A rental firm hires out bench CNC routers by the week to sign makers, joiners and schools. It needs a three-axis machine that cuts wood, plywood and plastic sheet. Hirers bump the axes into their ends, leave fine dust everywhere and carry the machine between benches, so the firm's own staff must be able to replace worn or broken parts with hand tools. It plans 80 machines a year.

Quarter sheets lie on a 12 mm spoilboard and may hang out at front and back. The machine must find its own zero after switch-on, and the tool must not sink into the work when power fails. It works indoors, without coolant, inside the hirer's guard and dust extraction.

It plugs into the firm's existing control cabinet. This has four stepper outputs (24 V, 2 A a phase), inputs for home switches and a switched, earthed 230 V outlet. The cabinet's leads end in five GX16 plugs (five pins for each motor, six for the switches) and one IEC C13 connector. The tool is the firm's stock trim router: 65 mm barrel, 6 mm collet, 500 W. Touchable metal must be bonded to earth as IEC 60204-1 asks.

| Target | Value |
|---|---|
| Working travel | 600 × 400 × 60 mm |
| Speed | 100 mm/s across, 25 mm/s up and down |
| Cutting force at the collet | 25 N, any horizontal direction |
| Movement of the collet under that force | 0.3 mm at most |
| Tool head with its mounting | up to 2 kg |
| Sheet | 610 × 1,220 mm, up to 18 mm thick |
| Room taken over full travel | 1,100 wide × 950 deep × 600 mm high |
| Mass without cabinet | 20 kg at most |

# The design

**A long sheet under a short machine**

The sheet settles the layout. A table that moves under a fixed bridge would carry a 1,220 mm sheet back and forth by 400 mm, so the hirer would need 1,620 mm of clear bench. I keep the sheet still and move a gantry over it.

Two cross rails and two bearers, all 40 mm high, carry the spoilboard. The side rails lie on top of the cross rails, so the front and back stay open. At the spoilboard's top, 52 mm above the table, the corner plates stand 704 mm apart, and a 610 mm sheet passes. An 18 mm sheet reaches 70 mm; the carriage's lower edge is at 112 mm.

Fine dust decides the guides. Ball rails would be stiffer, but they need flat seats and good seals. Plastic V-wheels run directly in the grooves of V-slot aluminium profile, so one sawn length is both structure and track. Twenty-six identical wheels serve all three axes: ten on Y, eight on X and eight on Z. On each axis one row sits on eccentric spacers, so staff can turn out the play with a spanner.

The side rails are 20 × 60 mm, on edge, with wheels above and below. The lower wheels run between the cross rails, and meeting the front one is the forward stop. The beam is two 20 × 80 mm profiles back to back. The carriage's front and rear plates close round it with wheels in both profiles, in rows 100 mm apart vertically and 120 mm apart along the beam.

**Carrying 25 N from the collet to the rails**

At its lowest the collet is 53 mm above the table and the lowest Z wheel is at 136 mm. The outermost Z wheels are 99 mm apart, so the lowest takes 25 × (83 + 99) / 99 = 46 N. The X drive pulls above the beam, 187 mm higher than the collet and 115 mm behind it. A sideways cut therefore tips the carriage with 25 × 187 = 4.7 N m, or 39 N across its 120 mm wheelbase, and twists it with 25 × 115 = 2.9 N m, or 24 N.

The gantry is the awkward case. With one motor on the right rail and the tool at the far left, the lever is 390 + 305 = 695 mm. The 140 mm wheelbase would then see 25 × 695 / 140 = 124 N sideways. I put a motor on each side, which uses the cabinet's four outputs exactly.

**Belts for the long axes, a screw for the upright one**

A lead screw on X and Y would push harder and hardly stretch, but three long screws and nuts would lie open in the dust. A toothed belt comes off a roll and is changed in place. Each belt is fixed, with its ends doubled back through slots and held by cable ties. The motor rides along. Two idlers, 15.5 mm either side of the shaft, lead the belt over half of a 20-tooth pulley, so ten teeth mesh.

One turn moves 40 mm, so 100 mm/s is only 150 rpm. A 0.55 N m NEMA 23 holds 0.55 / 0.00637 = 86 N, and I count on half, 43 N, when running. For a carriage of about 6.5 kg at 1 m/s², X needs 25 + 6.5 = 31.5 N, which leaves 11.5 N for wheel drag. Y moves about 13.5 kg and needs 38.5 N of its 86 N. With the carriage at one end, the nearer motor bears about 32 N of its 43 N.

The motor is lifted in its slots until each strand pulls 37.5 N, because its shaft bears 75 N. A motor's full holding force would slacken one strand; the running force doesn't.

On Z, a belt would let the tool drop. A slide of 4 kg weighs 39 N, which is 250 N mm at that pulley and still 39 × 8 / 2π = 50 N mm on a screw of 8 mm lead, before friction. Such a screw would lean on the nut's drag, which wears off. The screw is therefore a single-start Tr8 × 2 with an adjustable acetal nut, and the weight turns it with only 39 × 2 / 2π = 12 N mm before friction.

A 0.55 N m motor on this screw would push 550 × 2π / 2 × 0.3 = 518 N when stalled, more than the 420 N that the router clamp holds. A NEMA 17 that gives 0.25 N m at 2 A pushes 236 N. At half torque and 30 % efficiency that leaves 118 N, less 14 N for the nut's drag, against 39 + 25 = 64 N for lifting the weight while the cutter pulls down with 25 N.

The Z rail itself moves, between wheels fixed to the carriage. Screw, bearings and motor ride with it. A collar at each end presses a 688 bearing into its end plate, so neither the coupling nor the motor takes the thrust.

At the top the slide's bottom plate rises 11 mm into a notch in the carriage's front plate. Under a straight edge the collet nut would home at 102 mm and meet the 12 mm spoilboard after 50 mm. With the notch it homes at 113 mm and has 61 mm.

**Plates, prints and sawn lengths**

At 80 machines a year no part pays for a mould or die. All thirteen plate pieces are 4 mm S235, laser cut and painted. Aluminium of that thickness would be about a third as stiff. Wheel and idler holes are reamed in a jig, because their position sets the running fit; the end plates also get a milled bearing seat. The chain bracket, arm and tray are bent once each.

The router clamp, its cap, three home cams and the connector box are printed. In the clamp, four M4 screws with spring washers squeeze the barrel with 4 × 210 = 840 N. Over two faces at a friction of 0.25 that holds 420 N, 1.8 times the 236 N that the Z motor can push when stalled.

**Ends of travel, cables and earth**

X and Y run 8 mm past their home switches before a hard stop; from 100 mm/s at 1 m/s² they halt in 5 mm. Z has 3 mm. The cams are separate from the stop blocks, so hitting a stop doesn't shift the zero.

One closed drag chain loops behind the beam and one lies outside the left rail. Their links stop at a bend of about 30 mm radius, five diameters of the 6 mm router cord. Everything ends in a box behind the rear rail, with the mains in its own room. The switches' socket has six pins and the motors' have five, so those two kinds can't be swapped. Earth wire runs from the inlet to base, gantry, carriage and slide, where toothed washers under its tags bite through the coating.

**Building and repairing it**

Tee nuts go into the rails first, while the ends are open. Wheels and motors go on their plates, the Z slide into the carriage, the carriage onto the beam, and the right side plate closes the gantry. The side rails slide between the wheels and the whole drops onto the base. The corner plates are tightened with the gantry rolled to each end; then come eccentrics, belts, router and cables.

Belts and motors come off in place. For the Z wheels, staff untie the X belt, unscrew the slide's bottom plate, which reaches under the beam, draw the carriage's two lower bolts and lift it off the beam to reach the screw heads.

**Check against the brief**

- Travel: met. Stop to stop is 610 × 410 × 63 mm, leaving 600 × 400 × 60 mm after overrun and margin. The collet nut homes at 113 mm, 61 mm above the 12 mm board.
- Speed and cutting force: the drive forces suffice on paper. X has only 11.5 N for drag, and the nearer Y motor about 11 N; to be tested. At 25 mm/s the Z motor turns at 750 rpm and must still give 64 × 2 / (2π × 0.3) + 15 = 83 N mm, with the nut's drag; to be tested.
- 0.3 mm at the collet: not shown, to be tested. In mid travel the X belt alone uses it up unless it takes 25 × 404 / (2 × 0.3) = 16,800 N per unit of strain. The maker's figure and the give of wheels and plates must be added up first; the remedy is a stiffer belt.
- Tool head: met for the Z drive, whose 39 N of weight includes 2 kg. Creep of the ABS clamp beside a warm router is to be tested.
- Sheet: met, with 704 mm between the corner plates. Above an 18 mm sheet the homed collet leaves 43 mm for the bit.
- Room: met, about 985 × 840 × 530 mm with cables and full travel. The width is taken with the carriage at the far left, where its chain loops out past the side plate.
- Mass: met by estimate without the spoilboard, 16.5 kg. The moving masses above are taken high, with a full 2 kg head; with them and about 5.5 kg of base it would be 19 kg. A 610 × 650 × 12 mm MDF board at 750 kg/m³ adds 3.6 kg, which brings even 16.5 kg just over 20 kg; the firm has to say whether its limit includes the board.
- Cabinet and router: met; four motors at 2 A, five sockets, one inlet and a 65 mm bore. Each router needs its own cord replaced by the chain cable.
- Own zero: met for X and Z, missed on Y if the gantry is askew. Y has one switch, on the left, so a gantry pushed askew with the power off must be squared against its stops. The right side needs its own home switch; that the cabinet has a free input and can stop each Y motor alone has to be confirmed.
- No sinking: to be tested. The nut's drag is set to 15 N mm, more than the 12 N mm with which the weight would turn a screw without friction, and the nut must be reset as it wears. With a worn nut the thread still holds by itself if its friction is above about 0.09, and the motor's detent helps. Whether it holds beside a router that is running down has to be shown: a cutter pulling down with 25 N makes the 12 N mm 20. If it slips, Z needs a brake.
- Earth: missed. The four bodies are wired, but by a separate 1 mm² wire, partly in the open, where IEC 60204-1 asks for 4 mm². Wire, tags and clips must grow to suit. Rails and plates without their own stud rely on their screws; continuity to be tested, and a toothed washer added where it fails.
- Dust: to be tested. The wheel bearings are sealed, but the home switches aren't specified so; if they clog, sealed ones must replace them.
- Hand tools: met, though Z wheels take the longest. Switches and sockets with bare solder terminals would need a soldering iron. The switches therefore have push-on tabs, and the sockets, in the machine and as spares, come with leads soldered on and push-on connectors. Five connectors of about 35 × 18 × 9 mm fill 28 of the 165 cm³ behind the sockets.

Two weak spots remain. The steppers can lose steps unnoticed until the next homing. The slide's bottom plate also travels level with the collet nut, so work clamps must stay low.

Two points are open, and aren't in the model that follows:

- Holding up release: the second Y switch and the thicker earth wire.

design.py (build123d, millimetres) builds the pieces and their assembly, and ends with product, the parts list, where each made piece names the folder of its shop programs. Its other words: bodies: what moves as one, the first standing still; joins: how the copies of a body hold; joints: a tree, each at 0 in the pose drawn; stops: copies that meet at the end of a range; loops: pins that close a linkage; couples: gears, screws, belts and cables; followers: pushed along until they touch; cables: drawn only; order: each copy with the way it comes from, and how far; show: about six seconds of the product at work; yearly: how many are made in a year; spec: the ratings, loads, sizes and flows of such a product; drives: what moves each axis; tools: tool points with their payload; unit: two parts of one bought reducer or screw. Part 1 of 3:

FILE: design.py
"""Moving-gantry CNC router on V-slot rails: 600 x 400 x 60 of working travel, three fixed belts and a lead screw."""
import math
from collections import defaultdict
from functools import cache

from build123d import *


# ---------------------------------------------------------------- V-slot profile, 20 series
CELL = 20
RAIL_CORNER = 1.5
V_MOUTH, SLOT_NECK, SLOT_LIP = 9.2, 6.2, 1.8
SLOT_ROOM, SLOT_DEPTH, SLOT_FLOOR = 11, 6.1, 5.7
RAIL_WEB, RAIL_CORE = 1.5, 4.2  # the cores take M5
END_THREAD = 15

# ---------------------------------------------------------------- plates and holes
PLATE = 4
M2, M3, M4, M5 = 2, 3, 4, 5
CLEAR = {M3: 3.4, M4: 4.5, M5: 5.5}
AXLE_HOLE, ECCENTRIC_HOLE, THROW = 5.1, 7.2, 0.79
EDGE = 0.3  # lead-in chamfer
WASHERS = {"Washer": (10, 5.3, 1), "Washer M4": (9, 4.3, 0.8), "Large washer": (15, 5.3, 1), "Lock washer": (9, 5.3, 0.6),  # outside, bore, thickness
           "Spring washer": (8.8, 5.1, 1.6), "Spring washer M4": (7, 4.1, 1.2), "Shim": (8, 5, 2), "Screw shim": (12, 8, 1),
           "Contact washer": (12, 5.1, 1.1)}  # under an earth tag, wider than the mouth of the V
TEE_NUT_ENDS, TEE_NUT_RIB, TEE_NUT_T = (-5, 9), 1.5, 3.5  # 5 of thread; the screws end 0.7 or more above the slot's floor
TEE_NUT_BALL, TEE_NUT_BALL_AT = 3, 6  # a sprung ball keeps the nut where it is put

# ---------------------------------------------------------------- wheels, idlers and spacers, as sold with the rails
BEARING_625, BEARING_688 = (5, 8.5, 16, 5), (8, 10.6, 16, 5)  # bore, inner ring, outside, width
BEARING_PLAY = 0.008  # radial, the middle of class CN
WHEEL_RIB, TYRE_RIB = 1, 14  # between the two bearings of a wheel: width, and bore of the tyre's rib
WHEEL_STACK = 2 * BEARING_625[3] + WHEEL_RIB
WHEEL_D, WHEEL_W, WHEEL_LAND = 24, 10.2, 5.3
WHEEL_OFF = 10  # axle from the rail's face, with the eccentrics pressing the bevels into the V
IDLER_D, IDLER_FLANGE, IDLER_W, IDLER_FACE = 17.5, 22, 12.7, 10.7
SPACER_D, SPACER_BORE, SPACER_L = 10, 5.2, 6.35
MIDDLE_SPACER_L = CELL - WHEEL_STACK
ECCENTRIC_FLATS, ECCENTRIC_NECK, ECCENTRIC_NECK_L = 10, 7.12, 2.5
WHEEL_OUT = SPACER_L + WASHERS["Shim"][2] + WHEEL_STACK / 2  # middle of a wheel from its plate
PLATE_GAP = WHEEL_OUT - CELL / 2
STOP_W, STOP_L = 16, 19  # blocks that are set along a slot and end the travel

# ---------------------------------------------------------------- base
FRAME_W, FRAME_L = 800, 650
CROSS_H, SIDE_H = 2 * CELL, 3 * CELL
SIDE_X = FRAME_W / 2 - CELL / 2
SIDE_TOP = CROSS_H + SIDE_H
UPPER_SLOT, SIDE_MID = CROSS_H - CELL / 2, CROSS_H + SIDE_H / 2
BEARER_X = 255
BRACKET_LEG, BRACKET_WALL, BRACKET_WEB, BRACKET_HOLE = 22, 4, 2, 13
CORNER_OUTLINE = [(10, 0, 2), (10, 38, 8), (24, 50, 10), (24, 92, 10), (13, 102, 6), (13, 133, 4), (-13, 133, 4),
                  (-13, 76, 30), (-48, 42, 10), (-48, 22, 6), (-35, 17, 8), (-26, 0, 10)]  # outward, up, radius
CORNER_CORE_SCREWS = [(0, SIDE_MID + k * CELL) for k in (-1, 0, 1)]
CORNER_SLOT_SCREWS = [(-k * CELL, UPPER_SLOT - row * CELL) for row, count in ((0, 3), (1, 2)) for k in range(count)]
EAR_HOLES, EAR_HOLE = [(17, SIDE_MID - 16), (17, SIDE_MID + 16)], 5

# ---------------------------------------------------------------- GT2 belts and pulleys
BELT_PITCH, BELT_W, BELT_BODY, BELT_TOOTH = 2, 10, 0.63, 0.75
BELT_T = BELT_BODY + BELT_TOOTH
TOOTH_ROOT, TOOTH_TIP = 1.2, 0.6
BELT_RISE = 26  # tips of the teeth above the rail
BELT_SLOT = (12, 3)
BELT_TAIL, TIE_AT = 26, 12  # the doubled end and its tie, from the plate
PULLEY_TEETH, PULLEY_OD, PULLEY_FLANGE, PULLEY_HUB_L, PULLEY_FACE = 20, 12.22, 16, 7, 11
IDLER_RISE = BELT_T + IDLER_D / 2 - 0.1  # the belt's pull presses it on the idlers
IDLER_APART = PULLEY_OD / 2 + BELT_BODY + IDLER_D / 2
MOTOR_RISE = 44  # motor shaft above the tips of the teeth

# ---------------------------------------------------------------- motors: NEMA 23 and NEMA 17 faces
NEMA23 = dict(side=56.4, length=41, front=5, rear=14, corner=4, holes=47.14, pilot=38.1, pilot_h=1.6, shaft=6.35, out=21)
NEMA17 = dict(side=42.3, length=34, front=8, rear=14, corner=4.5, holes=31, pilot=22, pilot_h=2, shaft=5, out=24)
SHAFT_FLAT, SOCKET_H, PLUG_H = 0.5, 5, 4
# A motor is lifted in its slots until each strand pulls 37.5 N, which is the 75 N that its shaft bears.
# The belt then stays taut to 75 N of drive in mid travel, and to the rated 43 N at the ends.
Y_TAKE_UP, X_TAKE_UP = 3, 9

# ---------------------------------------------------------------- gantry
GANTRY_Y = 460  # middle of the Y wheels
PLATE_X = FRAME_W / 2 + PLATE_GAP  # inner faces of the side plates
Y_WHEEL_SPAN = 70
Y_UPPER_WHEELS = [(k * Y_WHEEL_SPAN, SIDE_TOP + WHEEL_OFF) for k in (-1, 0, 1)]
Y_LOWER_WHEELS = [(k * Y_WHEEL_SPAN, CROSS_H - WHEEL_OFF) for k in (-1, 1)]
BEAM_FRONT, BEAM_LOW, BEAM_H = GANTRY_Y + 8, 134, 4 * CELL
BEAM_BACK, BEAM_TOP = BEAM_FRONT + 2 * CELL, BEAM_LOW + BEAM_H
BRACE_Y, BRACE_Z = GANTRY_Y + 152, 146  # carries the chain, and passes 3 above the corner plates
BRACE_TOP = BRACE_Z + CELL / 2
BEAM_SCREWS = [(BEAM_FRONT - GANTRY_Y + CELL * (i + 0.5), BEAM_LOW + CELL * (k + 0.5)) for i in range(2) for k in range(4)]
BRACE_SCREWS = [(BRACE_Y - GANTRY_Y + k * CELL / 2, BRACE_Z) for k in (-1, 1)]
Y_MOTOR, Y_BELT_Z = 96, SIDE_TOP + BELT_RISE
X_BELT_Y, X_BELT_Z = BEAM_BACK - CELL / 2, BEAM_TOP + BELT_RISE
SIDE_HALF, SIDE_PEAK = 85, 247
SIDE_OUTLINE = [(-SIDE_HALF, 17, 12), (-60, 17, 10), (-48, 29, 14), (48, 29, 14), (60, 17, 10), (SIDE_HALF, 17, 12),
                (SIDE_HALF, 118, 6), (95, 128, 6), (174, 128, 5), (174, BRACE_TOP, 5), (130, BRACE_TOP, 5), (130, 197, 8),
                (74, SIDE_PEAK, 8), (4, SIDE_PEAK, 8), (-SIDE_HALF, 160, 10)]  # backward, up, radius
SIDE_WINDOW = [(-62, 126, 4), (-12, 176, 4), (-12, 205, 4), (-62, 156, 4)]
TOP_SLOT, TOP_SLOT_AT = (49, 12), (37, 225)
LOW_SLOT, LOW_SLOT_AT = (82, 14), (0, SIDE_MID)
Y_BELT_WEB, X_BELT_WEB = 4, X_BELT_Z - TOP_SLOT_AT[1] - TOP_SLOT[1] / 2

# ---------------------------------------------------------------- X carriage
CARRIAGE_X = -80
CARRIAGE_HALF, CARRIAGE_LOW, FRONT_PEAK, TOWER_HALF, TOWER_PEAK = 70, 112, 260, 42, 326
FRONT_FACE = BEAM_FRONT - PLATE_GAP - PLATE
REAR_FACE = BEAM_BACK + PLATE_GAP + PLATE
X_WHEEL_SPAN = 60
X_UPPER_WHEELS = [(k * X_WHEEL_SPAN, BEAM_TOP + WHEEL_OFF) for k in (-1, 1)]
X_LOWER_WHEELS = [(k * X_WHEEL_SPAN, BEAM_LOW - WHEEL_OFF) for k in (-1, 1)]
FRONT_HALF_OUTLINE = [(CARRIAGE_HALF, CARRIAGE_LOW, 6), (CARRIAGE_HALF, 134, 8), (62, 144, 10), (62, 204, 10),
                      (CARRIAGE_HALF, 214, 8), (CARRIAGE_HALF, 233, 6), (33, FRONT_PEAK, 8)]
REAR_HALF_OUTLINE = [(CARRIAGE_HALF, CARRIAGE_LOW, 6), (CARRIAGE_HALF, 236, 6), (46, 240, 14), (TOWER_HALF, TOWER_PEAK, 16)]
SLIDE_NOTCH = (88, 11)  # the slide's bottom plate rises into it, so that the collet homes 61 above the spoilboard
COLLAR_NOTCH = (20, 12)  # on top of that

# ---------------------------------------------------------------- Z slide
Z_RAIL_W, Z_RAIL_L, Z_RAIL_LOW = 3 * CELL, 294, 68
Z_RAIL_Y = FRONT_FACE - WHEEL_OUT - MIDDLE_SPACER_L
Z_RAIL_TOP = Z_RAIL_LOW + Z_RAIL_L
Z_WHEEL_SPAN, Z_WHEEL_HEIGHTS = Z_RAIL_W / 2 + WHEEL_OFF, (136, 161, 194, 235)
NUT_BLOCK, NUT_BLOCK_Z, NUT_SCREWS, NUT_POCKET = (34, 12, 33), 191, 20, 6.5
NUT_BLOCK_TOP, NUT_SLIT, NUT_SLIT_H = 22.5, 11, 4  # above its screws
BACKLASH_SCREW, BACKLASH_SCREW_L = 11, 16  # beside the lead screw
SCREW_D, SCREW_LEAD, SCREW_L = 8, 2, 314  # Tr8 x 2, one start
SCREW_Y = FRONT_FACE - NUT_BLOCK[1] / 2
SCREW_BACK = SCREW_Y - Z_RAIL_Y
END_HALF_OUTLINE = [(8, -11, 12), (21, -15, 10), (40, -11, 3), (40, 22, 8), (16, 48, 8)]
END_SEAT_DEPTH, END_RELIEF, END_RELIEF_DEPTH, END_BORE = 3, 13, 0.3, 9
COLLAR_D, COLLAR_L, COLLAR_BORE = 14, 7, 8.1
COUPLING_D, COUPLING_L, COUPLING_GAP = 19, 25, 2
POST_D, POST_BORE, POST_L, POST_EDGE = 5, 3.2, 42, 0.2
POST_R = NEMA17["holes"] / math.sqrt(2)
POSTS = [(-POST_R, SCREW_BACK), (POST_R, SCREW_BACK), (0, SCREW_BACK + POST_R)]  # the motor stands corner to the rail

# ---------------------------------------------------------------- router and its clamp
ROUTER_D, ROUTER_OUT, ROUTER_LOW = 65, 44, 81  # barrel; axis ahead of the rail; foot of the barrel
ROUTER_Y = Z_RAIL_Y - CELL / 2 - ROUTER_OUT
HEAD_W, HEAD_D, HEAD_FULLNESS, ROUTER_WALL = 80, 78, 3.0, 3
BARREL_TOP, HEAD_LOW, BAND_LOW, BAND_TOP, CAP_LOW, CAP_TOP = 92, 114, 119, 138, 140, 171
BRUSH_Z, BRUSH_CAP_D = 124, 20
SLEEVE_Y, SLEEVE_L = 22, 61
NOSE_L, SPINDLE_D = 20, 10
COLLET_D, COLLET_FLATS, COLLET_L = 15, 13, 14
BEAD_D, BEAD_H = 70, 3  # round the top of the barrel
FIELD_LOW, FIELD_L, ARMATURE_D = 45, 42, 35
CLAMP_LOW, CLAMP_H, CLAMP_HALF, CLAMP_FRONT, CLAMP_SPLIT = 119, 50, 46, 41, 2
CLAMP_BOLTS, CLAMP_SEAT, CLAMP_NUT_AT = (78, 35), 23, 8  # across and up; washers ahead of the axis and behind it
CLAMP_SCREWS, CLAMP_BACK, CLAMP_LEAD_IN = (2 * CELL, 22), 8, 0.8
CLAMP_KEY, CLAMP_PLAY = 1.2, 0.3  # height of the rib in the rail's middle slot; room round rib, washers and nuts
LOCK_NUTS = {M4: (7, 3.2, 5), M5: (8, 4.7, 6.2)}  # flats, hexagon, height

X_TRAVEL, Y_TRAVEL, Z_TRAVEL = 600, 400, 60  # from the home switches, which lie to the left, at the back and on top
OVERRUN, Z_OVERRUN, FAR_MARGIN = 8, 3, 2  # on to the stops; at 1 m/s2 X and Y halt in 5 from full speed, and Z in 0.3
X_END = (X_TRAVEL + OVERRUN + FAR_MARGIN) / 2
X_RANGE = [-X_END - CARRIAGE_X, X_END - CARRIAGE_X]
Y_FRONT = CELL + math.sqrt(WHEEL_D ** 2 - V_MOUTH ** 2) / 2 - (GANTRY_Y - Y_WHEEL_SPAN)  # lower wheels at the front rail
Y_RANGE = [Y_FRONT, Y_FRONT + FAR_MARGIN + Y_TRAVEL + OVERRUN]
Z_TOP = CARRIAGE_LOW + SLIDE_NOTCH[1] - Z_RAIL_LOW  # the bottom plate meets the roof of its notch in the carriage
Z_RANGE = [Z_TOP - Z_OVERRUN - Z_TRAVEL, Z_TOP]  # on the lower stop, collet and slide pass 1 above the 12 mm spoilboard

# ---------------------------------------------------------------- home switches, 20 x 10 with roller lever, and their cams
SWITCH_T, SWITCH_HOLES, SWITCH_HINGE = 6.4, 9.5, (-8.6, 7.6)
SWITCH_ROLLER, SWITCH_PRESSED = 7.2, 14.4  # roller from the holes, along and across, on its cam; it trips at 14.8 and bottoms at 14.0
SWITCH_IN = 12  # holes from the edge that meets the stop
CAM_W, CAM_HEEL, CAM_FOOT, CAM_H, CAM_FINGER = 16, 6, 4, 12, 3.2
CAM_CREST, CAM_RAMP, CAM_RAMP_ANGLE = 27, 4, 30  # the flank runs straight from the screw to the crest, and the ramp falls from there
CAM_TRIP = CAM_CREST + 1.3  # screw to roller when the switch opens
CAM_SET = 1.25  # a cam shifts so far each way across its slot, for switches that scatter by 0.8
CAM_TO_SWITCH = CAM_W / 2 + SWITCH_PRESSED
X_STOP_Z, X_CAM_Z, Y_CAM_Z, Z_CAM_X = BEAM_TOP - 1.5 * CELL, BEAM_TOP - CELL / 2, SIDE_MID - CELL, -CELL
X_SWITCH = (SWITCH_IN - CARRIAGE_HALF, X_CAM_Z - CAM_TO_SWITCH)
Y_SWITCH = (SIDE_HALF - SWITCH_IN, Y_CAM_Z + CAM_TO_SWITCH)
Z_SWITCH = (Z_CAM_X - CAM_TO_SWITCH, sum(Z_WHEEL_HEIGHTS[1:3]) / 2)

# ---------------------------------------------------------------- drag chains, closed links with lids, 15 x 30 inside
LINK_PITCH, LINK_W, LINK_H, LINK_INSIDE, LINK_COVER, LINK_PIN = 35, 38, 20, 30, 1.6, 6
LINK_BEND, LINK_SAG = 70, 3  # degrees forward and back
CHAIN_END_L, CHAIN_END_NECK, CHAIN_END_HOLE, CHAIN_FLOOR = 32, 12, 22, 4
X_LINKS, X_CURL = 16, [(-3, 0), (-2, 12), (-1, 20), (0, 48), (1, 110), (2, 163)]  # heading of the links through the bend
X_CHAIN_FIXED = (-148, BRACE_TOP + LINK_H / 2)  # first pin, x and z
X_CHAIN_MOVING = (CARRIAGE_X - 85, 275)  # last pin
SHELF_Z = X_CHAIN_MOVING[1] - LINK_H / 2
SHELF_EDGE, SHELF_ARM, SHELF_HEAD, SHELF_FOOT = -30, 32, 43, 40
SHELF_TOE = 14  # corner cut off the foot, to clear a wheel's nut
SHELF_SCREWS = [(SHELF_EDGE - 8, SHELF_Z - depth) for depth in (22, 33)]
# The Y chain lies on a tray outside the left rail, and curls up and back to an arm on the side plate
Y_LINKS, Y_CHAIN_X, Y_CHAIN_R = 13, -445, 38
TRAY_TOP, TRAY_FRONT, TRAY_BACK, TRAY_RELIEF = 30, 390, 688, 6
TRAY_EAR, TRAY_EAR_TOP = (-420, -398), 94  # stands behind the ear of the corner plate
Y_CHAIN_FIXED = (620, TRAY_TOP + LINK_H / 2)  # first pin, y and z
Y_CHAIN_MOVING = (GANTRY_Y + 215, Y_CHAIN_FIXED[1] + 2 * Y_CHAIN_R)
ARM_SHELF_Z, ARM_FRONT, ARM_BACK = Y_CHAIN_MOVING[1] - LINK_H / 2, Y_CHAIN_MOVING[0] - GANTRY_Y + CHAIN_END_NECK, 274
ARM_OUTLINE = [(ARM_BACK, 122, 4), (170, 154, 10), (134, 154, 3), (134, 137, 3), (165, 137, 10), (ARM_FRONT, 118, 2)]  # backward, up, radius

# ---------------------------------------------------------------- connector box and harness
BOX_X, BOX_L, BOX_DEPTH, BOX_H, BOX_WALL, BOX_PANEL = -192, 196, 53, 38, 2.4, 2
BOX_SCREWS, BOX_COLUMN, BOX_PARTITION = 184, 11, 37  # the mains has a room of its own, right of the partition
SOCKETS, SOCKET_FIRST, SOCKET_PITCH, SOCKET_HOLE, SOCKET_CUPS = 5, -74, 24, 16.3, 12  # GX16 panel sockets
INLET_X, INLET_CUT, INLET_BEHIND, INLET_TAB_L = 62, (27.5, 20), 16, 8  # IEC C14, snap-in
TAG_T, TAG_L = 0.8, 17
TAGS = {"Earth tag": (5.5, 4), "Small earth tag": (4.3, 3.3)}  # barrel and its bore: for two wires, and for one
BASE_STUD, GANTRY_STUD, CARRIAGE_STUD, SLIDE_STUD = BOX_X + 76, -280, (0, 196), 345  # earth studs: x, x, on the rear plate, z
MOTOR_CABLE, SWITCH_CABLE, MAINS_CORD, EARTH_WIRE = 5, 3, 6, 3
X_BUNDLE, BRACE_BUNDLE, Y_BUNDLE = 12, 13, 15  # bores of the clips, which squeeze bundles of 12.3, 13.8 and 15.3
TIE_W, TIE_T, TIE_HEAD = 3.6, 1.2, (6.2, 6.4, 4.6)
MOTOR_TIE_AT = 14  # behind the Z motor's flange
CLIPS = {Y_BUNDLE: (1.4, 12, 15.5, 5.3), BRACE_BUNDLE: (1.4, 12, 14.5, 5.3), X_BUNDLE: (1.2, 10, 14, 4.4),  # P-clips: band, width, cable to screw, hole
         MAINS_CORD: (1.2, 10, 11, 4.4), MOTOR_CABLE: (1.2, 10, 10.5, 4.4), SWITCH_CABLE: (1.2, 10, 9.5, 4.4)}
CLIP_OUT, CLIP_REACH = Y_BUNDLE / 2 + CLIPS[Y_BUNDLE][0], CLIPS[Y_BUNDLE][2]
GANTRY_CLIPS, CROSSING_CLIP, BASE_CLIP, SHELF_CLIP = (-170, -375), 100, -308, -37  # x of their screws, the last on the carriage
CHAIN_CLIP = CHAIN_END_L + 19  # behind the pin of a chain's end
Y_MOTOR_CLIP, Y_SWITCH_CLIP = (126, 135), (Y_SWITCH[0] - CLIPS[SWITCH_CABLE][2], 94)  # on the side plate
CORD_CLIP, X_SWITCH_CLIP = (36, 236), (-25, 182)  # on the rear plate
Z_SWITCH_CLIP = (-54, 205)  # on the front plate

# ---------------------------------------------------------------- spiral wrap on the right motor's cable
WRAP_WALL, WRAP_GRIP, WRAP_PITCH, WRAP_GAP, WRAP_TURNS = 1, 0.3, 12, 2, 13
WRAP_START, WRAP_SLOPE = (392, 602, 188), 3  # it falls to the left

ON_FACE = (Align.CENTER, Align.CENTER, Align.MIN)
UNDER_FACE = (Align.CENTER, Align.CENTER, Align.MAX)


# ================================================================ sketches
def outline(corners):
    """A polygon through corners (x, y, radius)."""
    with BuildSketch() as sketch:
        with BuildLine():
            Polyline(*[c[:2] for c in corners], close=True)
        make_face()
        for x, y, radius in corners:
            if radius:
                fillet(sketch.vertices().sort_by_distance((x, y, 0))[0], radius)
    face = sketch.face()
    return face if face.normal_at().Z > 0 else -face


def both_sides(half):
    return half + [(-x, y, radius) for x, y, radius in reversed(half)]


def turned(profile):
    """A solid of revolution about z through profile (radius, z)."""
    with BuildPart() as part:
        with BuildSketch(Plane.XZ):
            Polygon(*profile, align=None)
        revolve(axis=Axis.Z)
    return part.part


def drum(d, low, high, mode=Mode.ADD):
    """A cylinder about z in the part that is being built."""
    with Locations((0, 0, low)):
        Cylinder(d / 2, high - low, align=ON_FACE, mode=mode)


def lead_in(d, z, way, size=EDGE):
    """Chamfers the mouth of a bore about z, which opens at z towards way."""
    with Locations(Location((0, 0, z), (90 + 90 * way, 0, 0))):
        Cone(d / 2 + size, d / 2 - size, 2 * size, align=ON_FACE, mode=Mode.SUBTRACT)


def holes(places, d):
    """Holes in the sketch that is being drawn."""
    with Locations(*places):
        Circle(d / 2, mode=Mode.SUBTRACT)


def thrown(places):
    """An eccentric's hole lies beside its axle, so that it adjusts both ways."""
    return [(x + THROW, y) for x, y in places]


def motor_screws(x, y):
    half = NEMA23["holes"] / 2
    return [(x + i * half, y + k * half) for i in (-1, 1) for k in (-1, 1)]


def idler_axles(x, belt):
    return [(x + k * IDLER_APART, belt + IDLER_RISE) for k in (-1, 1)]


def switch_screws(at, along):
    return [(at[0] + k * along[0] * SWITCH_HOLES / 2, at[1] + k * along[1] * SWITCH_HOLES / 2) for k in (-1, 1)]


def belt_drive_seat(x, belt, take_up):
    """Slotted NEMA 23 seat and two idler axles, in the sketch that is being drawn."""
    middle = belt + MOTOR_RISE + (take_up - 1) / 2
    with Locations((x, middle)):
        SlotCenterToCenter(take_up + 1, NEMA23["pilot"] + 0.4, rotation=90, mode=Mode.SUBTRACT)
    with Locations(*motor_screws(x, middle)):
        SlotCenterToCenter(take_up + 1, CLEAR[M5], rotation=90, mode=Mode.SUBTRACT)
    holes(idler_axles(x, belt), AXLE_HOLE)


def cores(cells):
    return [(CELL * (k - (cells - 1) / 2), 0) for k in range(cells)]


@cache
def rail_section(cells):
    """V-slot section, 20 by cells x 20."""
    face, flank = CELL / 2, (V_MOUTH - SLOT_NECK) / 2
    knee = SLOT_DEPTH - (SLOT_ROOM - SLOT_FLOOR) / 2
    half = [(V_MOUTH / 2 + 1, face + 1), (SLOT_NECK / 2, face - flank), (SLOT_NECK / 2, face - SLOT_LIP), (SLOT_ROOM / 2, face - SLOT_LIP),
            (SLOT_ROOM / 2, face - knee), (SLOT_FLOOR / 2, face - SLOT_DEPTH)]
    slot = half + [(-x, y) for x, y in reversed(half)]
    neck = face - SLOT_ROOM / 2 - SLOT_LIP
    side = [(neck, face - SLOT_LIP), (neck, face - neck - RAIL_WEB / math.sqrt(2)), (SLOT_DEPTH, SLOT_FLOOR / 2)]
    side += [(x, -y) for x, y in reversed(side)]
    hollow = side + [(-x, y) for x, y in reversed(side)]
    centres = cores(cells)
    with BuildSketch() as section:
        RectangleRounded(cells * CELL, CELL, RAIL_CORNER)
        with Locations(*[Location(c, turn) for c in centres for turn in (0, 180)], Location(centres[0], 90), Location(centres[-1], -90)):
            Polygon(*slot, align=None, mode=Mode.SUBTRACT)
        with Locations(*cores(cells - 1)):
            Polygon(*hollow[::-1], align=None, mode=Mode.SUBTRACT)
        holes(centres, RAIL_CORE)
    return section.sketch


# ================================================================ rails
def rail(cells, length, tapped=()):
    """A length of profile along z, about its middle, with the tapped cores at both ends."""
    with BuildPart() as part:
        extrude(rail_section(cells), amount=length / 2, both=True)
        for x, y in tapped:
            with Locations(*[(x, y, end * (length - END_THREAD) / 2) for end in (-1, 1)]):
                Cylinder(M5 / 2, END_THREAD, mode=Mode.SUBTRACT)
    return part.part


RAILS = {  # cells, length, tapped cores
    "Side rail": (3, FRAME_L, cores(3)),
    "Cross rail": (2, FRAME_W, []),
    "Bearer": (2, FRAME_L - 2 * CELL, []),
    "Beam": (4, 2 * PLATE_X, cores(4)),
    "Brace": (2, 2 * PLATE_X, cores(2)),
    "Z rail": (3, Z_RAIL_L, cores(3)[::2]),
}


def make_side_rail():
    return rail(*RAILS["Side rail"])


def make_cross_rail():
    return rail(*RAILS["Cross rail"])


def make_bearer():
    return rail(*RAILS["Bearer"])


def make_beam():
    return rail(*RAILS["Beam"])


def make_brace():
    return rail(*RAILS["Brace"])


def make_z_rail():
    return rail(*RAILS["Z rail"])


# ================================================================ plates and blocks
def make_corner_plate():
    with BuildPart() as plate:
        with BuildSketch():
            add(outline(CORNER_OUTLINE))
            holes(CORNER_CORE_SCREWS + CORNER_SLOT_SCREWS, CLEAR[M5])
            holes(EAR_HOLES, EAR_HOLE)
            with Locations((0, Y_BELT_Z + BELT_SLOT[1] / 2), (0, Y_BELT_Z - Y_BELT_WEB - BELT_SLOT[1] / 2)):  # belt anchor
                RectangleRounded(*BELT_SLOT, 0.8, mode=Mode.SUBTRACT)
        extrude(amount=PLATE)
    return plate.part


def make_side_plate():
    with BuildPart() as plate:
        with BuildSketch():
            add(outline(SIDE_OUTLINE))
            add(outline(SIDE_WINDOW), mode=Mode.SUBTRACT)
            for size, at in ((TOP_SLOT, TOP_SLOT_AT), (LOW_SLOT, LOW_SLOT_AT)):
                with Locations(at):
                    RectangleRounded(*size, 5, mode=Mode.SUBTRACT)
            with Locations((X_BELT_Y - GANTRY_Y, X_BELT_Z + BELT_SLOT[1] / 2)):  # belt anchor
                RectangleRounded(*BELT_SLOT, 0.8, mode=Mode.SUBTRACT)
            holes(BEAM_SCREWS + BRACE_SCREWS, CLEAR[M5])
            holes(Y_UPPER_WHEELS, AXLE_HOLE)
            holes(thrown(Y_LOWER_WHEELS), ECCENTRIC_HOLE)
            holes(switch_screws(Y_SWITCH, (1, 0)), M2)
            holes([Y_MOTOR_CLIP, Y_SWITCH_CLIP], M4)
            belt_drive_seat(Y_MOTOR, Y_BELT_Z, Y_TAKE_UP)
        extrude(amount=PLATE)
    return plate.part


def make_front_plate():
    with BuildPart() as plate:
        with BuildSketch():
            roof = CARRIAGE_LOW + SLIDE_NOTCH[1]
            half = [(COLLAR_NOTCH[0] / 2, roof + COLLAR_NOTCH[1], 3), (COLLAR_NOTCH[0] / 2, roof, 2),
                    (SLIDE_NOTCH[0] / 2, roof, 3), (SLIDE_NOTCH[0] / 2, CARRIAGE_LOW, 4)]
            add(outline(both_sides(half + FRONT_HALF_OUTLINE)))
            holes(X_UPPER_WHEELS + [(-Z_WHEEL_SPAN, z) for z in Z_WHEEL_HEIGHTS], AXLE_HOLE)
            holes(thrown(X_LOWER_WHEELS) + [(Z_WHEEL_SPAN, z + THROW) for z in Z_WHEEL_HEIGHTS], ECCENTRIC_HOLE)
            holes([(k * NUT_SCREWS / 2, NUT_BLOCK_Z) for k in (-1, 1)], CLEAR[M5])
            holes(switch_screws(Z_SWITCH, (0, 1)), M2)
            holes([Z_SWITCH_CLIP], M4)
        extrude(amount=PLATE)
    return plate.part


def make_rear_plate():
    with BuildPart() as plate:
        with BuildSketch():
            add(outline(both_sides(REAR_HALF_OUTLINE)))
            holes(X_UPPER_WHEELS, AXLE_HOLE)
            holes(thrown(X_LOWER_WHEELS), ECCENTRIC_HOLE)
            holes(SHELF_SCREWS + [CORD_CLIP, X_SWITCH_CLIP], M4)
            holes([CARRIAGE_STUD], M5)
            holes(switch_screws(X_SWITCH, (1, 0)), M2)
            belt_drive_seat(0, X_BELT_Z, X_TAKE_UP)
        extrude(amount=PLATE)
    return plate.part


def make_end_plate():
    """Closes either end of the Z rail, and seats a 688 bearing on the rail's side."""
    with BuildPart() as plate:
        with BuildSketch():
            add(outline(both_sides(END_HALF_OUTLINE)))
            holes(RAILS["Z rail"][2], CLEAR[M5])
            holes(POSTS, CLEAR[M3])
            holes([(0, SCREW_BACK)], END_BORE)
        extrude(amount=PLATE)
        with Locations((0, SCREW_BACK)):
            drum(BEARING_688[2], PLATE - END_SEAT_DEPTH, PLATE, Mode.SUBTRACT)
            drum(END_RELIEF, PLATE - END_SEAT_DEPTH - END_RELIEF_DEPTH, PLATE, Mode.SUBTRACT)  # clears the inner ring
            lead_in(BEARING_688[2], PLATE, 1)
    return plate.part


SHELF_REACH = BRACE_Y + LINK_W / 2 - REAR_FACE
SHELF_HOLES = [(X_CHAIN_MOVING[0] - CARRIAGE_X + CHAIN_END_HOLE, BRACE_Y - REAR_FACE + k * CELL / 2) for k in (-1, 1)]
SHELF_CLIP_HOLE = (SHELF_CLIP, BRACE_Y - REAR_FACE - CLIPS[X_BUNDLE][2])


def shelf_outline(near, toe=0):
    """The chain bracket's arm and head, from near out to its tip."""
    neck, side = SHELF_REACH - LINK_W, SHELF_EDGE - SHELF_ARM
    heel = [(side, near + toe, 0), (side + toe, near, 0)] if toe else [(side, near, 0)]
    return [(SHELF_EDGE, near, 0), (SHELF_EDGE, SHELF_REACH, 4), (SHELF_EDGE - SHELF_HEAD, SHELF_REACH, 4), (SHELF_EDGE - SHELF_HEAD, neck, 4),
            (side, neck - SHELF_HEAD + SHELF_ARM, 8), *heel]


def make_chain_bracket():
    """Its foot lies on y = 0, its shelf under z = 0."""
    bend, side = 2 * PLATE, SHELF_EDGE - SHELF_ARM
    with BuildPart() as bracket:
        with BuildSketch(Plane.YZ.offset(side)):
            add(outline([(0, -SHELF_FOOT, 0), (PLATE, -SHELF_FOOT, 0), (PLATE, -PLATE, PLATE), (2 * bend, -PLATE, 0), (2 * bend, 0, 0), (0, 0, bend)]))
        extrude(amount=SHELF_ARM)
        with BuildSketch():
            add(outline(shelf_outline(2 * bend)))
            holes(SHELF_HOLES, CLEAR[M5])
            holes([SHELF_CLIP_HOLE], CLEAR[M4])
        extrude(amount=-PLATE)
        with BuildSketch(Plane.XZ):
            Polygon((side, SHELF_TOE - SHELF_FOOT), (side, -SHELF_FOOT), (side + SHELF_TOE, -SHELF_FOOT), align=None)
            with Locations(*[(x, z - SHELF_Z) for x, z in SHELF_SCREWS]):
                Circle(CLEAR[M4] / 2)
        extrude(amount=-PLATE, mode=Mode.SUBTRACT)
    return bracket.part


def chain_seat(pin):
    """Holes (x, y) for an end of the Y chain, and for the clip behind it."""
    return [(Y_CHAIN_X + k * CELL / 2, pin[0] + CHAIN_END_HOLE) for k in (-1, 1)] + [(Y_CHAIN_X + CLIP_REACH, pin[0] + CHAIN_CLIP)]


def bent_angle(plane, corner, legs, width):
    """A bend of the plate, its outside corner at corner of plane, in the part that is being built."""
    (u, v), (du, dv) = corner, legs
    inner_u, inner_v = u + math.copysign(PLATE, du), v + math.copysign(PLATE, dv)
    with BuildSketch(plane) as angle:
        add(outline([(u, v, 2 * PLATE), (u + du, v, 0), (u + du, inner_v, 0), (inner_u, inner_v, PLATE), (inner_u, v + dv, 0), (u, v + dv, 0)]))
    extrude(angle.sketch, amount=width)


ARM_REACH, ARM_LOW = LINK_W / 2 - Y_CHAIN_X - PLATE_X - PLATE, ARM_SHELF_Z - PLATE
ARM_HOLES = [(y - GANTRY_Y, -x - PLATE_X - PLATE) for x, y in chain_seat(Y_CHAIN_MOVING)]  # backward, outward
BEND_LEG = 2.5 * PLATE


def make_chain_arm():
    """Lies under z = 0 on the side plate, in that plate's x and y; its shelf stands out to -z."""
    with BuildPart() as arm:
        with BuildSketch():
            add(outline(ARM_OUTLINE + [(ARM_FRONT, ARM_LOW + BEND_LEG, 0), (ARM_BACK, ARM_LOW + BEND_LEG, 0)]))
            holes(BRACE_SCREWS, CLEAR[M5])
        extrude(amount=-PLATE)
        bent_angle(Plane.YZ.offset(ARM_FRONT), (ARM_LOW, 0), (BEND_LEG, -BEND_LEG), ARM_BACK - ARM_FRONT)
        with BuildSketch(Plane.XZ.offset(-ARM_SHELF_Z)):
            add(outline([(ARM_FRONT, -BEND_LEG, 0), (ARM_FRONT, -ARM_REACH, 4), (ARM_BACK, -ARM_REACH, 4), (ARM_BACK, -BEND_LEG, 0)]))
            holes([(u, -out) for u, out in ARM_HOLES], CLEAR[M5])
        extrude(amount=PLATE)
    return arm.part


TRAY_FACE, TRAY_LOW = FRAME_L + PLATE, TRAY_TOP - PLATE
TRAY_SCREWS = [(-SIDE_X - u, z) for u, z in EAR_HOLES]


def tray_outline(near, radius=0):
    """The tray's strip, and the tab beside it forward to near."""
    outer, inner, root = Y_CHAIN_X - LINK_W / 2, Y_CHAIN_X + LINK_W / 2, TRAY_FACE + BEND_LEG + TRAY_RELIEF / 2
    return [(outer, TRAY_FRONT, 6), (inner, TRAY_FRONT, 6), (inner, root, 2), (TRAY_EAR[0], root, 2), (TRAY_EAR[0], near, radius),
            (TRAY_EAR[1], near, radius), (TRAY_EAR[1], TRAY_BACK, 8), (outer, TRAY_BACK, 6)]


def make_chain_tray():
    """Its underside lies on z = 0, and its ear stands on the corner plate."""
    with BuildPart() as tray:
        with BuildSketch():
            add(outline(tray_outline(TRAY_FACE + BEND_LEG)))
            holes(chain_seat(Y_CHAIN_FIXED), CLEAR[M5])
        extrude(amount=PLATE)
        bent_angle(Plane.YZ.offset(TRAY_EAR[0]), (TRAY_FACE, 0), (BEND_LEG, BEND_LEG), TRAY_EAR[1] - TRAY_EAR[0])
        with BuildSketch(Plane.XZ.offset(-TRAY_FACE)):
            top = TRAY_EAR_TOP - TRAY_LOW
            add(outline([(TRAY_EAR[0], BEND_LEG, 0), (TRAY_EAR[1], BEND_LEG, 0), (TRAY_EAR[1], top, PLATE), (TRAY_EAR[0], top, PLATE)]))
            holes([(x, z - TRAY_LOW) for x, z in TRAY_SCREWS], CLEAR[M4])
        extrude(amount=-PLATE)
    return tray.part


def make_stop_block():
    with BuildPart() as block:
        with BuildSketch():
            Rectangle(STOP_W, STOP_W)
            holes([(0, 0)], CLEAR[M5])
        extrude(amount=STOP_L)
    return block.part


# ================================================================ wheels, spacers, posts and collars
def tyre(rim, width):
    """Half of the rim (radius, z), mirrored, round two bearing seats with a rib between them."""
    seat = BEARING_625[2] / 2
    half = [(TYRE_RIB / 2, WHEEL_RIB / 2), (seat, WHEEL_RIB / 2), (seat, width / 2 - EDGE), (seat + EDGE, width / 2), *rim]
    return turned(half + [(r, -z) for r, z in reversed(half)])


def make_wheel_tyre():
    bevel = (WHEEL_W - WHEEL_LAND) / 2
    return tyre([(WHEEL_D / 2 - bevel, WHEEL_W / 2), (WHEEL_D / 2, WHEEL_LAND / 2)], WHEEL_W)


def make_idler_tyre():
    return tyre([(IDLER_FLANGE / 2, IDLER_W / 2), (IDLER_FLANGE / 2, IDLER_FACE / 2), (IDLER_D / 2, IDLER_FACE / 2)], IDLER_W)


def make_wheel_bearings():
    """The outer rings and seals of both bearings, which turn with the tyre."""
    with BuildPart() as rings:
        with Locations((0, 0, WHEEL_RIB / 2), (0, 0, -WHEEL_STACK / 2)):
            add(make_outer_ring(BEARING_625))
    return rings.part


def make_wheel_hub():
    """Both inner rings and the shim between them, which the bolt clamps."""
    with BuildPart() as hub:
        drum(BEARING_625[1], -WHEEL_STACK / 2, WHEEL_STACK / 2)
        drum(BEARING_625[0], -WHEEL_STACK / 2, WHEEL_STACK / 2, Mode.SUBTRACT)
    return hub.part


def sleeve(d, bore, length):
    with BuildPart() as part:
        with BuildSketch():
            Circle(d / 2)
            holes([(0, 0)], bore)
        extrude(amount=length)
        chamfer(part.edges().filter_by(GeomType.CIRCLE), EDGE)
    return part.part


def make_wheel_spacer():
    return sleeve(SPACER_D, SPACER_BORE, SPACER_L)


def make_middle_spacer():
    return sleeve(SPACER_D, SPACER_BORE, MIDDLE_SPACER_L)


def make_motor_post():
    with BuildPart() as post:
        drum(POST_D, 0, POST_L)
        chamfer(post.edges().filter_by(GeomType.CIRCLE), POST_EDGE)
        drum(POST_BORE, 0, POST_L, Mode.SUBTRACT)
    return post.part


def make_eccentric():
    with BuildPart() as part:
        with BuildSketch():
            RegularPolygon(ECCENTRIC_FLATS / 2, 6, major_radius=False)
        extrude(amount=SPACER_L)
        drum(ECCENTRIC_NECK, -ECCENTRIC_NECK_L, 0)
        chamfer(part.edges().sort_by(Axis.Z)[0], EDGE)
        with Locations((-THROW, 0)):
            drum(AXLE_HOLE, -ECCENTRIC_NECK_L, SPACER_L, Mode.SUBTRACT)
            lead_in(AXLE_HOLE, SPACER_L, 1)
    return part.part


def make_lock_collar():
    with BuildPart() as collar:
        add(sleeve(COLLAR_D, COLLAR_BORE, COLLAR_L))
        with Locations(Location((0, 0, COLLAR_L / 2), (0, 90, 0))):
            drum(M3, 0, COLLAR_D, Mode.SUBTRACT)
    return collar.part


# ================================================================ printed pieces
def clamp_bolts():
    return [(i * CLAMP_BOLTS[0] / 2, (CLAMP_H + k * CLAMP_BOLTS[1]) / 2) for i in (-1, 1) for k in (-1, 1)]


def clamp_screws():
    return [(i * CLAMP_SCREWS[0] / 2, (CLAMP_H + k * CLAMP_SCREWS[1]) / 2) for i in (-1, 1) for k in (-1, 1)]


def bores_along_y(places, d, y0, y1):
    with Locations(*[Location((x, y0, z), (-90, 0, 0)) for x, z in places]):
        Cylinder(d / 2, y1 - y0, align=ON_FACE, mode=Mode.SUBTRACT)


def make_clamp_body():
    counterbore, key = WASHERS["Large washer"][0] + 2 * CLAMP_PLAY, V_MOUTH / 2 - CLAMP_PLAY
    (washer, _, thin), (flats, _, tall) = WASHERS["Washer M4"], LOCK_NUTS[M4]
    with BuildPart() as body:
        with BuildSketch():
            add(outline(both_sides([(CLAMP_HALF, 0, 1), (CLAMP_HALF, 20, 20), (Z_RAIL_W / 2, ROUTER_OUT, 2),
                                    (key, ROUTER_OUT, 0), (key - CLAMP_KEY, ROUTER_OUT + CLAMP_KEY, 0)])))
            Circle(ROUTER_D / 2, mode=Mode.SUBTRACT)
        extrude(amount=CLAMP_H)
        lead_in(ROUTER_D, CLAMP_H, 1, CLAMP_LEAD_IN)
        with BuildSketch(Plane.XZ):  # room for screw and washers, with a pitched roof that prints without support
            with Locations(*clamp_screws()):
                Circle(counterbore / 2)
                Rectangle(counterbore / 2, counterbore / 2, rotation=45, align=(Align.MIN, Align.MIN))
        extrude(amount=CLAMP_BACK - ROUTER_OUT, mode=Mode.SUBTRACT)
        bores_along_y(clamp_screws(), CLEAR[M5], 0, ROUTER_OUT)
        bores_along_y(clamp_bolts(), CLEAR[M4], 0, CLAMP_NUT_AT + 9)
        # Washers and lock nuts slide in from the bore, and lie on the floors of their pockets when the cap is off
        levels, slot = [(0, z) for x, z in clamp_bolts() if x > 0], washer + CLAMP_PLAY
        with BuildSketch(Plane.XZ.offset(-CLAMP_NUT_AT)):
            with Locations(*levels):
                Rectangle(CLAMP_BOLTS[0] + slot, slot)
        extrude(amount=-thin - CLAMP_PLAY, mode=Mode.SUBTRACT)
        with BuildSketch(Plane.XZ.offset(-CLAMP_NUT_AT)):
            seat = flats + CLAMP_PLAY
            with Locations(*clamp_bolts()):
                RegularPolygon(seat / 2, 6, major_radius=False)
            with Locations(*[(x, z + slot / 2) for x, z in levels]):
                Rectangle(CLAMP_BOLTS[0] + seat / math.sqrt(3), (slot + seat) / 2, align=(Align.CENTER, Align.MAX))
        extrude(amount=-thin - tall - CLAMP_PLAY, mode=Mode.SUBTRACT)
    return body.part


def make_clamp_cap():
    """Stands clear of the body, so that its four bolts squeeze the router."""
    shoulder, counterbore = -CLAMP_SEAT - 2, WASHERS["Washer M4"][0] + 2 * CLAMP_PLAY
    with BuildPart() as cap:
        with BuildSketch() as plan:
            with BuildLine():
                Polyline((-CLAMP_HALF, shoulder), (-CLAMP_HALF, -CLAMP_SPLIT), (CLAMP_HALF, -CLAMP_SPLIT), (CLAMP_HALF, shoulder))
                ThreePointArc((CLAMP_HALF, shoulder), (0, -CLAMP_FRONT), (-CLAMP_HALF, shoulder))
            make_face()
            fillet(plan.vertices().group_by(Axis.Y)[0], 3)
            Circle(ROUTER_D / 2, mode=Mode.SUBTRACT)
        extrude(amount=CLAMP_H)
        lead_in(ROUTER_D, CLAMP_H, 1, CLAMP_LEAD_IN)
        with BuildSketch(Plane.XZ.offset(CLAMP_SEAT)):  # room for head and washers, with a roof that prints without support
            with Locations(*clamp_bolts()):
                Circle(counterbore / 2)
            with Locations(*[(x, z + counterbore / 2) for x, z in clamp_bolts()]):
                Trapezoid(counterbore / math.sqrt(2), counterbore / 2 * (1 - math.sqrt(0.5)), 45, align=(Align.CENTER, Align.MAX))
        extrude(amount=CLAMP_FRONT, mode=Mode.SUBTRACT)
        bores_along_y(clamp_bolts(), CLEAR[M4], -CLAMP_FRONT, 0)
    return cap.part


def make_home_cam():
    """Its screw stands on the origin; its finger reaches along x over the moving plate, and either flank presses a roller."""
    shoulder, tip = CAM_HEEL + CAM_H - CAM_FOOT, CAM_CREST + CAM_RAMP / math.tan(math.radians(CAM_RAMP_ANGLE))
    with BuildPart() as cam:
        with BuildSketch(Plane.XZ):
            Polygon((-CAM_HEEL, 0), (shoulder, 0), (shoulder, CAM_H - CAM_FINGER), (tip, CAM_H - CAM_FINGER), (tip, CAM_H), (shoulder, CAM_H),
                    (CAM_HEEL, CAM_FOOT), (-CAM_HEEL, CAM_FOOT), align=None)
        extrude(amount=CAM_W / 2, both=True)
        with BuildSketch():
            flank = [(-CAM_HEEL, -CAM_W / 2), (CAM_CREST, -CAM_W / 2), (tip, CAM_RAMP - CAM_W / 2)]
            Polygon(*flank, *[(x, -y) for x, y in reversed(flank)], align=None)
            SlotCenterToCenter(2 * CAM_SET, CLEAR[M5], rotation=90, mode=Mode.SUBTRACT)
        extrude(amount=CAM_H, mode=Mode.INTERSECT)
    return cam.part


def make_connector_box():
    """Its panel lies on z = 0, and the rear rail closes its open side."""
    # Takes the cables of the control box
    columns = [(k * BOX_SCREWS / 2, UPPER_SLOT - CROSS_H / 2) for k in (-1, 1)]
    with BuildPart() as box:
        with BuildSketch():
            RectangleRounded(BOX_L, BOX_H, 4)
        extrude(amount=BOX_DEPTH)
        with BuildSketch(Plane.XY.offset(BOX_PANEL)):
            RectangleRounded(BOX_L - 2 * BOX_WALL, BOX_H - 2 * BOX_WALL, 1.6)
            with Locations(*[(k * BOX_L / 2, BOX_H / 2) for k in (-1, 1)]):  # columns for the screws
                RectangleRounded(BOX_L - BOX_SCREWS + BOX_COLUMN, BOX_H - 2 * columns[0][1] + BOX_COLUMN, 4, mode=Mode.SUBTRACT)
            with Locations((BOX_PARTITION, 0)):
                Rectangle(BOX_WALL, BOX_H, mode=Mode.SUBTRACT)
        extrude(amount=BOX_DEPTH, mode=Mode.SUBTRACT)
        with BuildSketch():
            with Locations(*columns):
                Circle(CLEAR[M5] / 2)
        extrude(amount=BOX_DEPTH, mode=Mode.SUBTRACT)
        with BuildSketch():
            with Locations(*[(SOCKET_FIRST + k * SOCKET_PITCH, 0) for k in range(SOCKETS)]):
                Circle(SOCKET_HOLE / 2)
            with Locations((INLET_X, 0)):
                RectangleRounded(*INLET_CUT, 1)
        extrude(amount=BOX_PANEL, mode=Mode.SUBTRACT)
        for x, width in ((-BOX_L / 2, Y_BUNDLE), (BOX_PARTITION - BOX_WALL, MAINS_CORD + EARTH_WIRE)):  # notches that the cables are laid in
            with BuildSketch(Plane.YZ.offset(x)):
                with Locations((UPPER_SLOT - CLIP_REACH - CROSS_H / 2, BOX_DEPTH)):
                    SlotCenterToCenter(2 * CLIP_OUT, width + 1, rotation=90)
            extrude(amount=2 * BOX_WALL, mode=Mode.SUBTRACT)
    return box.part


# ================================================================ standard parts
def key_socket(flats, top, depth):
    with BuildSketch(Plane.XY.offset(top)) as socket:
        RegularPolygon(flats / 2, 6, major_radius=False)
    extrude(socket.sketch, amount=-depth, mode=Mode.SUBTRACT)


@cache
def make_cap_screw(d, length):
    head, key = {M2: (3.8, 1.5), M3: (5.5, 2.5), M4: (7, 3), M5: (8.5, 4)}[d]
    with BuildPart() as screw:
        add(turned([(0, -length), (0.38 * d, -length), (d / 2, 0.12 * d - length), (d / 2, 0), (head / 2, 0), (head / 2, 0.9 * d), (head / 2 - 0.08 * d, d), (0, d)]))
        key_socket(key, d, 0.55 * d)
    return screw.part


@cache
def make_button_screw(length):
    with BuildPart() as screw:
        with BuildSketch(Plane.XZ):
            with BuildLine():
                Polyline((1.9, 2.75), (0, 2.75), (0, -length), (1.9, -length), (M5 / 2, 0.6 - length), (M5 / 2, 0), (4.75, 0), (4.75, 0.4))
                ThreePointArc((4.75, 0.4), (3.55, 1.85), (1.9, 2.75))
            make_face()
        revolve(axis=Axis.Z)
        key_socket(3, 2.75, 1.65)
    return screw.part


@cache
def make_set_screw(length):
    with BuildPart() as screw:
        add(turned([(0, -length), (1.15, -length), (M3 / 2, 0.36 - length), (M3 / 2, 0), (0, 0)]))
        key_socket(1.5, 0, 1.2)
    return screw.part


def hexagon_nut(d, flats, height):
    with BuildPart() as nut:
        with BuildSketch():
            RegularPolygon(flats / 2, 6, major_radius=False)
        extrude(amount=height)
        add(turned([(d / 2, 0), (flats / 2 - 0.1, 0), (0.6 * flats, 0.6), (0.6 * flats, height - 0.6), (flats / 2 - 0.1, height), (d / 2, height)]), mode=Mode.INTERSECT)
    return nut.part


@cache
def make_lock_nut(d):
    flats, body, height = LOCK_NUTS[d]
    with BuildPart() as nut:
        add(hexagon_nut(d, flats, body))
        add(turned([(d / 2, body), (0.47 * flats, body), (0.4 * flats, height), (d / 2, height)]))
    return nut.part


@cache
def make_washer(d, bore, thickness):
    with BuildPart() as washer:
        drum(d, 0, thickness)
        drum(bore, 0, thickness, Mode.SUBTRACT)
    return washer.part


@cache
def make_inner_ring(size):
    bore, ring, _, width = size
    return turned([(bore / 2, 0), (ring / 2, 0), (ring / 2, width), (bore / 2, width)])


@cache
def make_outer_ring(size):
    """With its seals, which lie 0.3 under the faces."""
    _, ring, outside, width = size
    lip, rim = (ring + BEARING_PLAY) / 2, outside / 2 - 1.2
    return turned([(lip, 0.3), (rim, 0.3), (rim, 0), (outside / 2, 0), (outside / 2, width), (rim, width), (rim, width - 0.3), (lip, width - 0.3)])


@cache
def make_tee_nut(d):
    """Its shoulders lie on z = 0, the slot runs along x."""
    half = [(3.5, -TEE_NUT_T), (5, 1.5 - TEE_NUT_T), (5, 0), (2.9, 0), (2.9, TEE_NUT_RIB)]
    with BuildPart() as nut:
        with BuildSketch(Plane.YZ.offset(TEE_NUT_ENDS[0])):
            Polygon(*half, *[(-y, z) for y, z in reversed(half)], align=None)
        extrude(amount=TEE_NUT_ENDS[1] - TEE_NUT_ENDS[0])
        with Locations((TEE_NUT_BALL_AT, 0, SLOT_LIP - SLOT_DEPTH + TEE_NUT_BALL / 2)):  # pressed in by the slot's floor
            Sphere(TEE_NUT_BALL / 2)
        drum(d, -TEE_NUT_T, TEE_NUT_RIB, Mode.SUBTRACT)
    return nut.part


@cache
def make_angle_bracket():
    """Its legs lie on y = 0 and x = 0."""
    with BuildPart() as bracket:
        with BuildSketch():
            Polygon((0, 0), (BRACKET_LEG, 0), (BRACKET_LEG, BRACKET_WALL), (BRACKET_WALL, BRACKET_LEG), (0, BRACKET_LEG), align=None)
        extrude(amount=CELL / 2, both=True)
        with Locations((BRACKET_WALL, BRACKET_WALL)):
            Box(CELL, CELL, CELL - 2 * BRACKET_WEB, align=(Align.MIN, Align.MIN, Align.CENTER), mode=Mode.SUBTRACT)
        with Locations(Location((BRACKET_HOLE, 0, 0), (-90, 0, 0)), Location((0, BRACKET_HOLE, 0), (0, 90, 0))):
            drum(CLEAR[M5], 0, BRACKET_WALL, Mode.SUBTRACT)
    return bracket.part

# ================================================================ stepper motors: flange on z = 0, shaft up, socket at -y
def motor_block(size, top, tall, notched):
    """A length of the body; a NEMA 23 has room for the screw heads behind its flange."""
    with BuildPart() as block:
        with Locations((0, 0, top)):
            Box(size["side"], size["side"], tall, align=UNDER_FACE)
        chamfer(block.edges().filter_by(Axis.Z), size["corner"])
        if notched and size is NEMA23:
            with BuildSketch(Plane.XY.offset(top)):
                with GridLocations(size["holes"] + 10, size["holes"] + 10, 2, 2):
                    RectangleRounded(19.6, 19.6, 4.8)
            extrude(amount=-tall, mode=Mode.SUBTRACT)
    return block.part


def socket_z(size):
    return size["rear"] / 2 - size["length"]


def make_motor_flange(size):
    with BuildPart() as flange:
        add(motor_block(size, 0, size["front"], False))
        drum(size["pilot"], 0, size["pilot_h"])
        drum(size["shaft"] + 0.2, 1 - size["front"], size["pilot_h"], Mode.SUBTRACT)
        with GridLocations(size["holes"], size["holes"], 2, 2):
            drum(*((AXLE_HOLE, -size["front"]) if size is NEMA23 else (M3, -4.5)), 0, Mode.SUBTRACT)
    return flange.part


def make_motor_cap(size):
    with BuildPart() as cap:
        add(motor_block(size, size["rear"] - size["length"], size["rear"], True))
        with Locations((0, -size["side"] / 2, socket_z(size))):  # six-way socket
            Box(20, 2 * SOCKET_H, size["rear"])
            Box(16, SOCKET_H, 6, align=(Align.CENTER, Align.MAX, Align.CENTER), mode=Mode.SUBTRACT)
        drum(0.3 * size["side"], -size["length"], 1 - size["length"], Mode.SUBTRACT)  # rear bearing's recess
        with GridLocations(size["side"] - 11, size["side"] - 26, 2, 2):  # heads of the tie screws
            drum(6, -size["length"], 2.5 - size["length"], Mode.SUBTRACT)
            drum(5, 0.5 - size["length"], 2.5 - size["length"])
    return cap.part


def make_motor_stator(size):
    return motor_block(size, -size["front"], size["length"] - size["front"] - size["rear"], True)


def make_motor_shaft(size):
    """The flat faces +x."""
    with BuildPart() as shaft:
        drum(size["shaft"], 1.2 - size["front"], size["out"])
        chamfer(shaft.edges().sort_by(Axis.Z)[-1], EDGE)
        with Locations((size["shaft"] / 2 - SHAFT_FLAT, 0, size["out"])):
            Box(2, size["shaft"], 15, align=(Align.MIN, Align.CENTER, Align.MAX), mode=Mode.SUBTRACT)
    return shaft.part


def make_motor_plug(size):
    with BuildPart() as plug:
        with Locations((0, -size["side"] / 2, socket_z(size))):
            Box(16, SOCKET_H + PLUG_H, 6, align=(Align.CENTER, Align.MAX, Align.CENTER))
        with Locations(*[(k * 4, -size["side"] / 2 - SOCKET_H - PLUG_H / 2, socket_z(size) + 3) for k in (-1, 1)]):  # keys
            Box(1.2, PLUG_H, 1.6)
    return plug.part


# ================================================================ drive parts
# A hub's set screws: the radius of the tip, the height and the turn.
PULLEY_SCREWS = [(NEMA23["shaft"] / 2 - SHAFT_FLAT, PULLEY_HUB_L / 2, (0, 90, 0)), (NEMA23["shaft"] / 2, PULLEY_HUB_L / 2, (-90, 0, 0))]


def make_pulley():
    """Hub end on z = 0."""
    face = PULLEY_HUB_L + 1
    with BuildPart() as pulley:
        drum(PULLEY_FLANGE, 0, face)
        with BuildSketch(Plane.XY.offset(face)):
            Circle(PULLEY_OD / 2)
            with PolarLocations(PULLEY_OD / 2, PULLEY_TEETH):
                RectangleRounded(2 * BELT_TOOTH, 1.25, 0.5, mode=Mode.SUBTRACT)
        extrude(amount=PULLEY_FACE)
        drum(PULLEY_FLANGE, face + PULLEY_FACE, face + PULLEY_FACE + 1)
        drum(NEMA23["shaft"], 0, face + PULLEY_FACE + 1, Mode.SUBTRACT)
        with Locations(*[Location((0, 0, z), turn) for _, z, turn in PULLEY_SCREWS]):
            drum(M3, 0, PULLEY_FLANGE, Mode.SUBTRACT)
    return pulley.part


def make_belt(span, web):
    """Teeth down, their tips on z = 0. Each end goes round a web of its plate, and doubles back teeth to teeth."""
    end, meshed = span / 2, BELT_TOOTH - BELT_T
    rim = [(end - BELT_TAIL, BELT_TOOTH), (end - BELT_TAIL, meshed), (end - 9, meshed), (end - 1, -web - BELT_T),
           (end + PLATE + BELT_T, -web - BELT_T), (end + PLATE + BELT_T, BELT_T)]
    eye = [(end - 7, 0), (end - 0.5, -web), (end + PLATE, -web), (end + PLATE, 0)]
    count = int((span - 2 * BELT_TAIL) / BELT_PITCH) - 1
    teeth = [((k - (count - 1) / 2) * BELT_PITCH + u / 2, z) for k in range(count)
             for u, z in ((-TOOTH_ROOT, BELT_TOOTH), (-TOOTH_TIP, 0), (TOOTH_TIP, 0), (TOOTH_ROOT, BELT_TOOTH))]
    wire = lambda points: Wire.make_polygon([(x, -BELT_W / 2, z) for x, z in points])
    with BuildPart() as belt:
        side = Face(wire(teeth + rim + [(-x, z) for x, z in reversed(rim)]), [wire(eye), wire([(-x, z) for x, z in eye])])
        extrude(side, amount=BELT_W, dir=(0, 1, 0))
    return belt.part


def make_belt_bight():
    """The stretch of belt that passes under one idler, meshes over the pulley and comes back under the other."""
    inside, outside = PULLEY_OD / 2, PULLEY_OD / 2 + BELT_BODY
    wrap = [Pos(0, MOTOR_RISE) * Rot(0, 0, 360 * n / PULLEY_TEETH) * Location((inside + 0.05, 0), 90) for n in range(PULLEY_TEETH // 2 + 1)]
    legs = [Location((k * inside, MOTOR_RISE - n * BELT_PITCH), 90 * k) for k in (-1, 1) for n in range(1, int((MOTOR_RISE - IDLER_RISE) / BELT_PITCH) + 1)]
    with BuildPart() as bight:
        with BuildSketch(Plane.XZ):
            with Locations((0, MOTOR_RISE)):
                Circle(outside)
                Rectangle(2 * outside, MOTOR_RISE - BELT_T, align=(Align.CENTER, Align.MAX))
            with Locations((0, BELT_T)):
                Rectangle(2 * IDLER_APART - 5, IDLER_D / 2, align=(Align.CENTER, Align.MIN))
            holes(idler_axles(0, 0), IDLER_D)
            with BuildSketch(mode=Mode.SUBTRACT):
                with Locations((0, MOTOR_RISE)):
                    Circle(inside)
                    Rectangle(2 * inside, MOTOR_RISE - IDLER_RISE, align=(Align.CENTER, Align.MAX))
                Rectangle(2 * IDLER_APART, IDLER_RISE, align=(Align.CENTER, Align.MIN))
                holes(idler_axles(0, 0), IDLER_D + 2 * BELT_BODY)
            with Locations(*wrap, *legs):
                Trapezoid(TOOTH_ROOT, BELT_TOOTH, 68, align=(Align.CENTER, Align.MIN))
        extrude(amount=BELT_W / 2, both=True)
    return bight.part
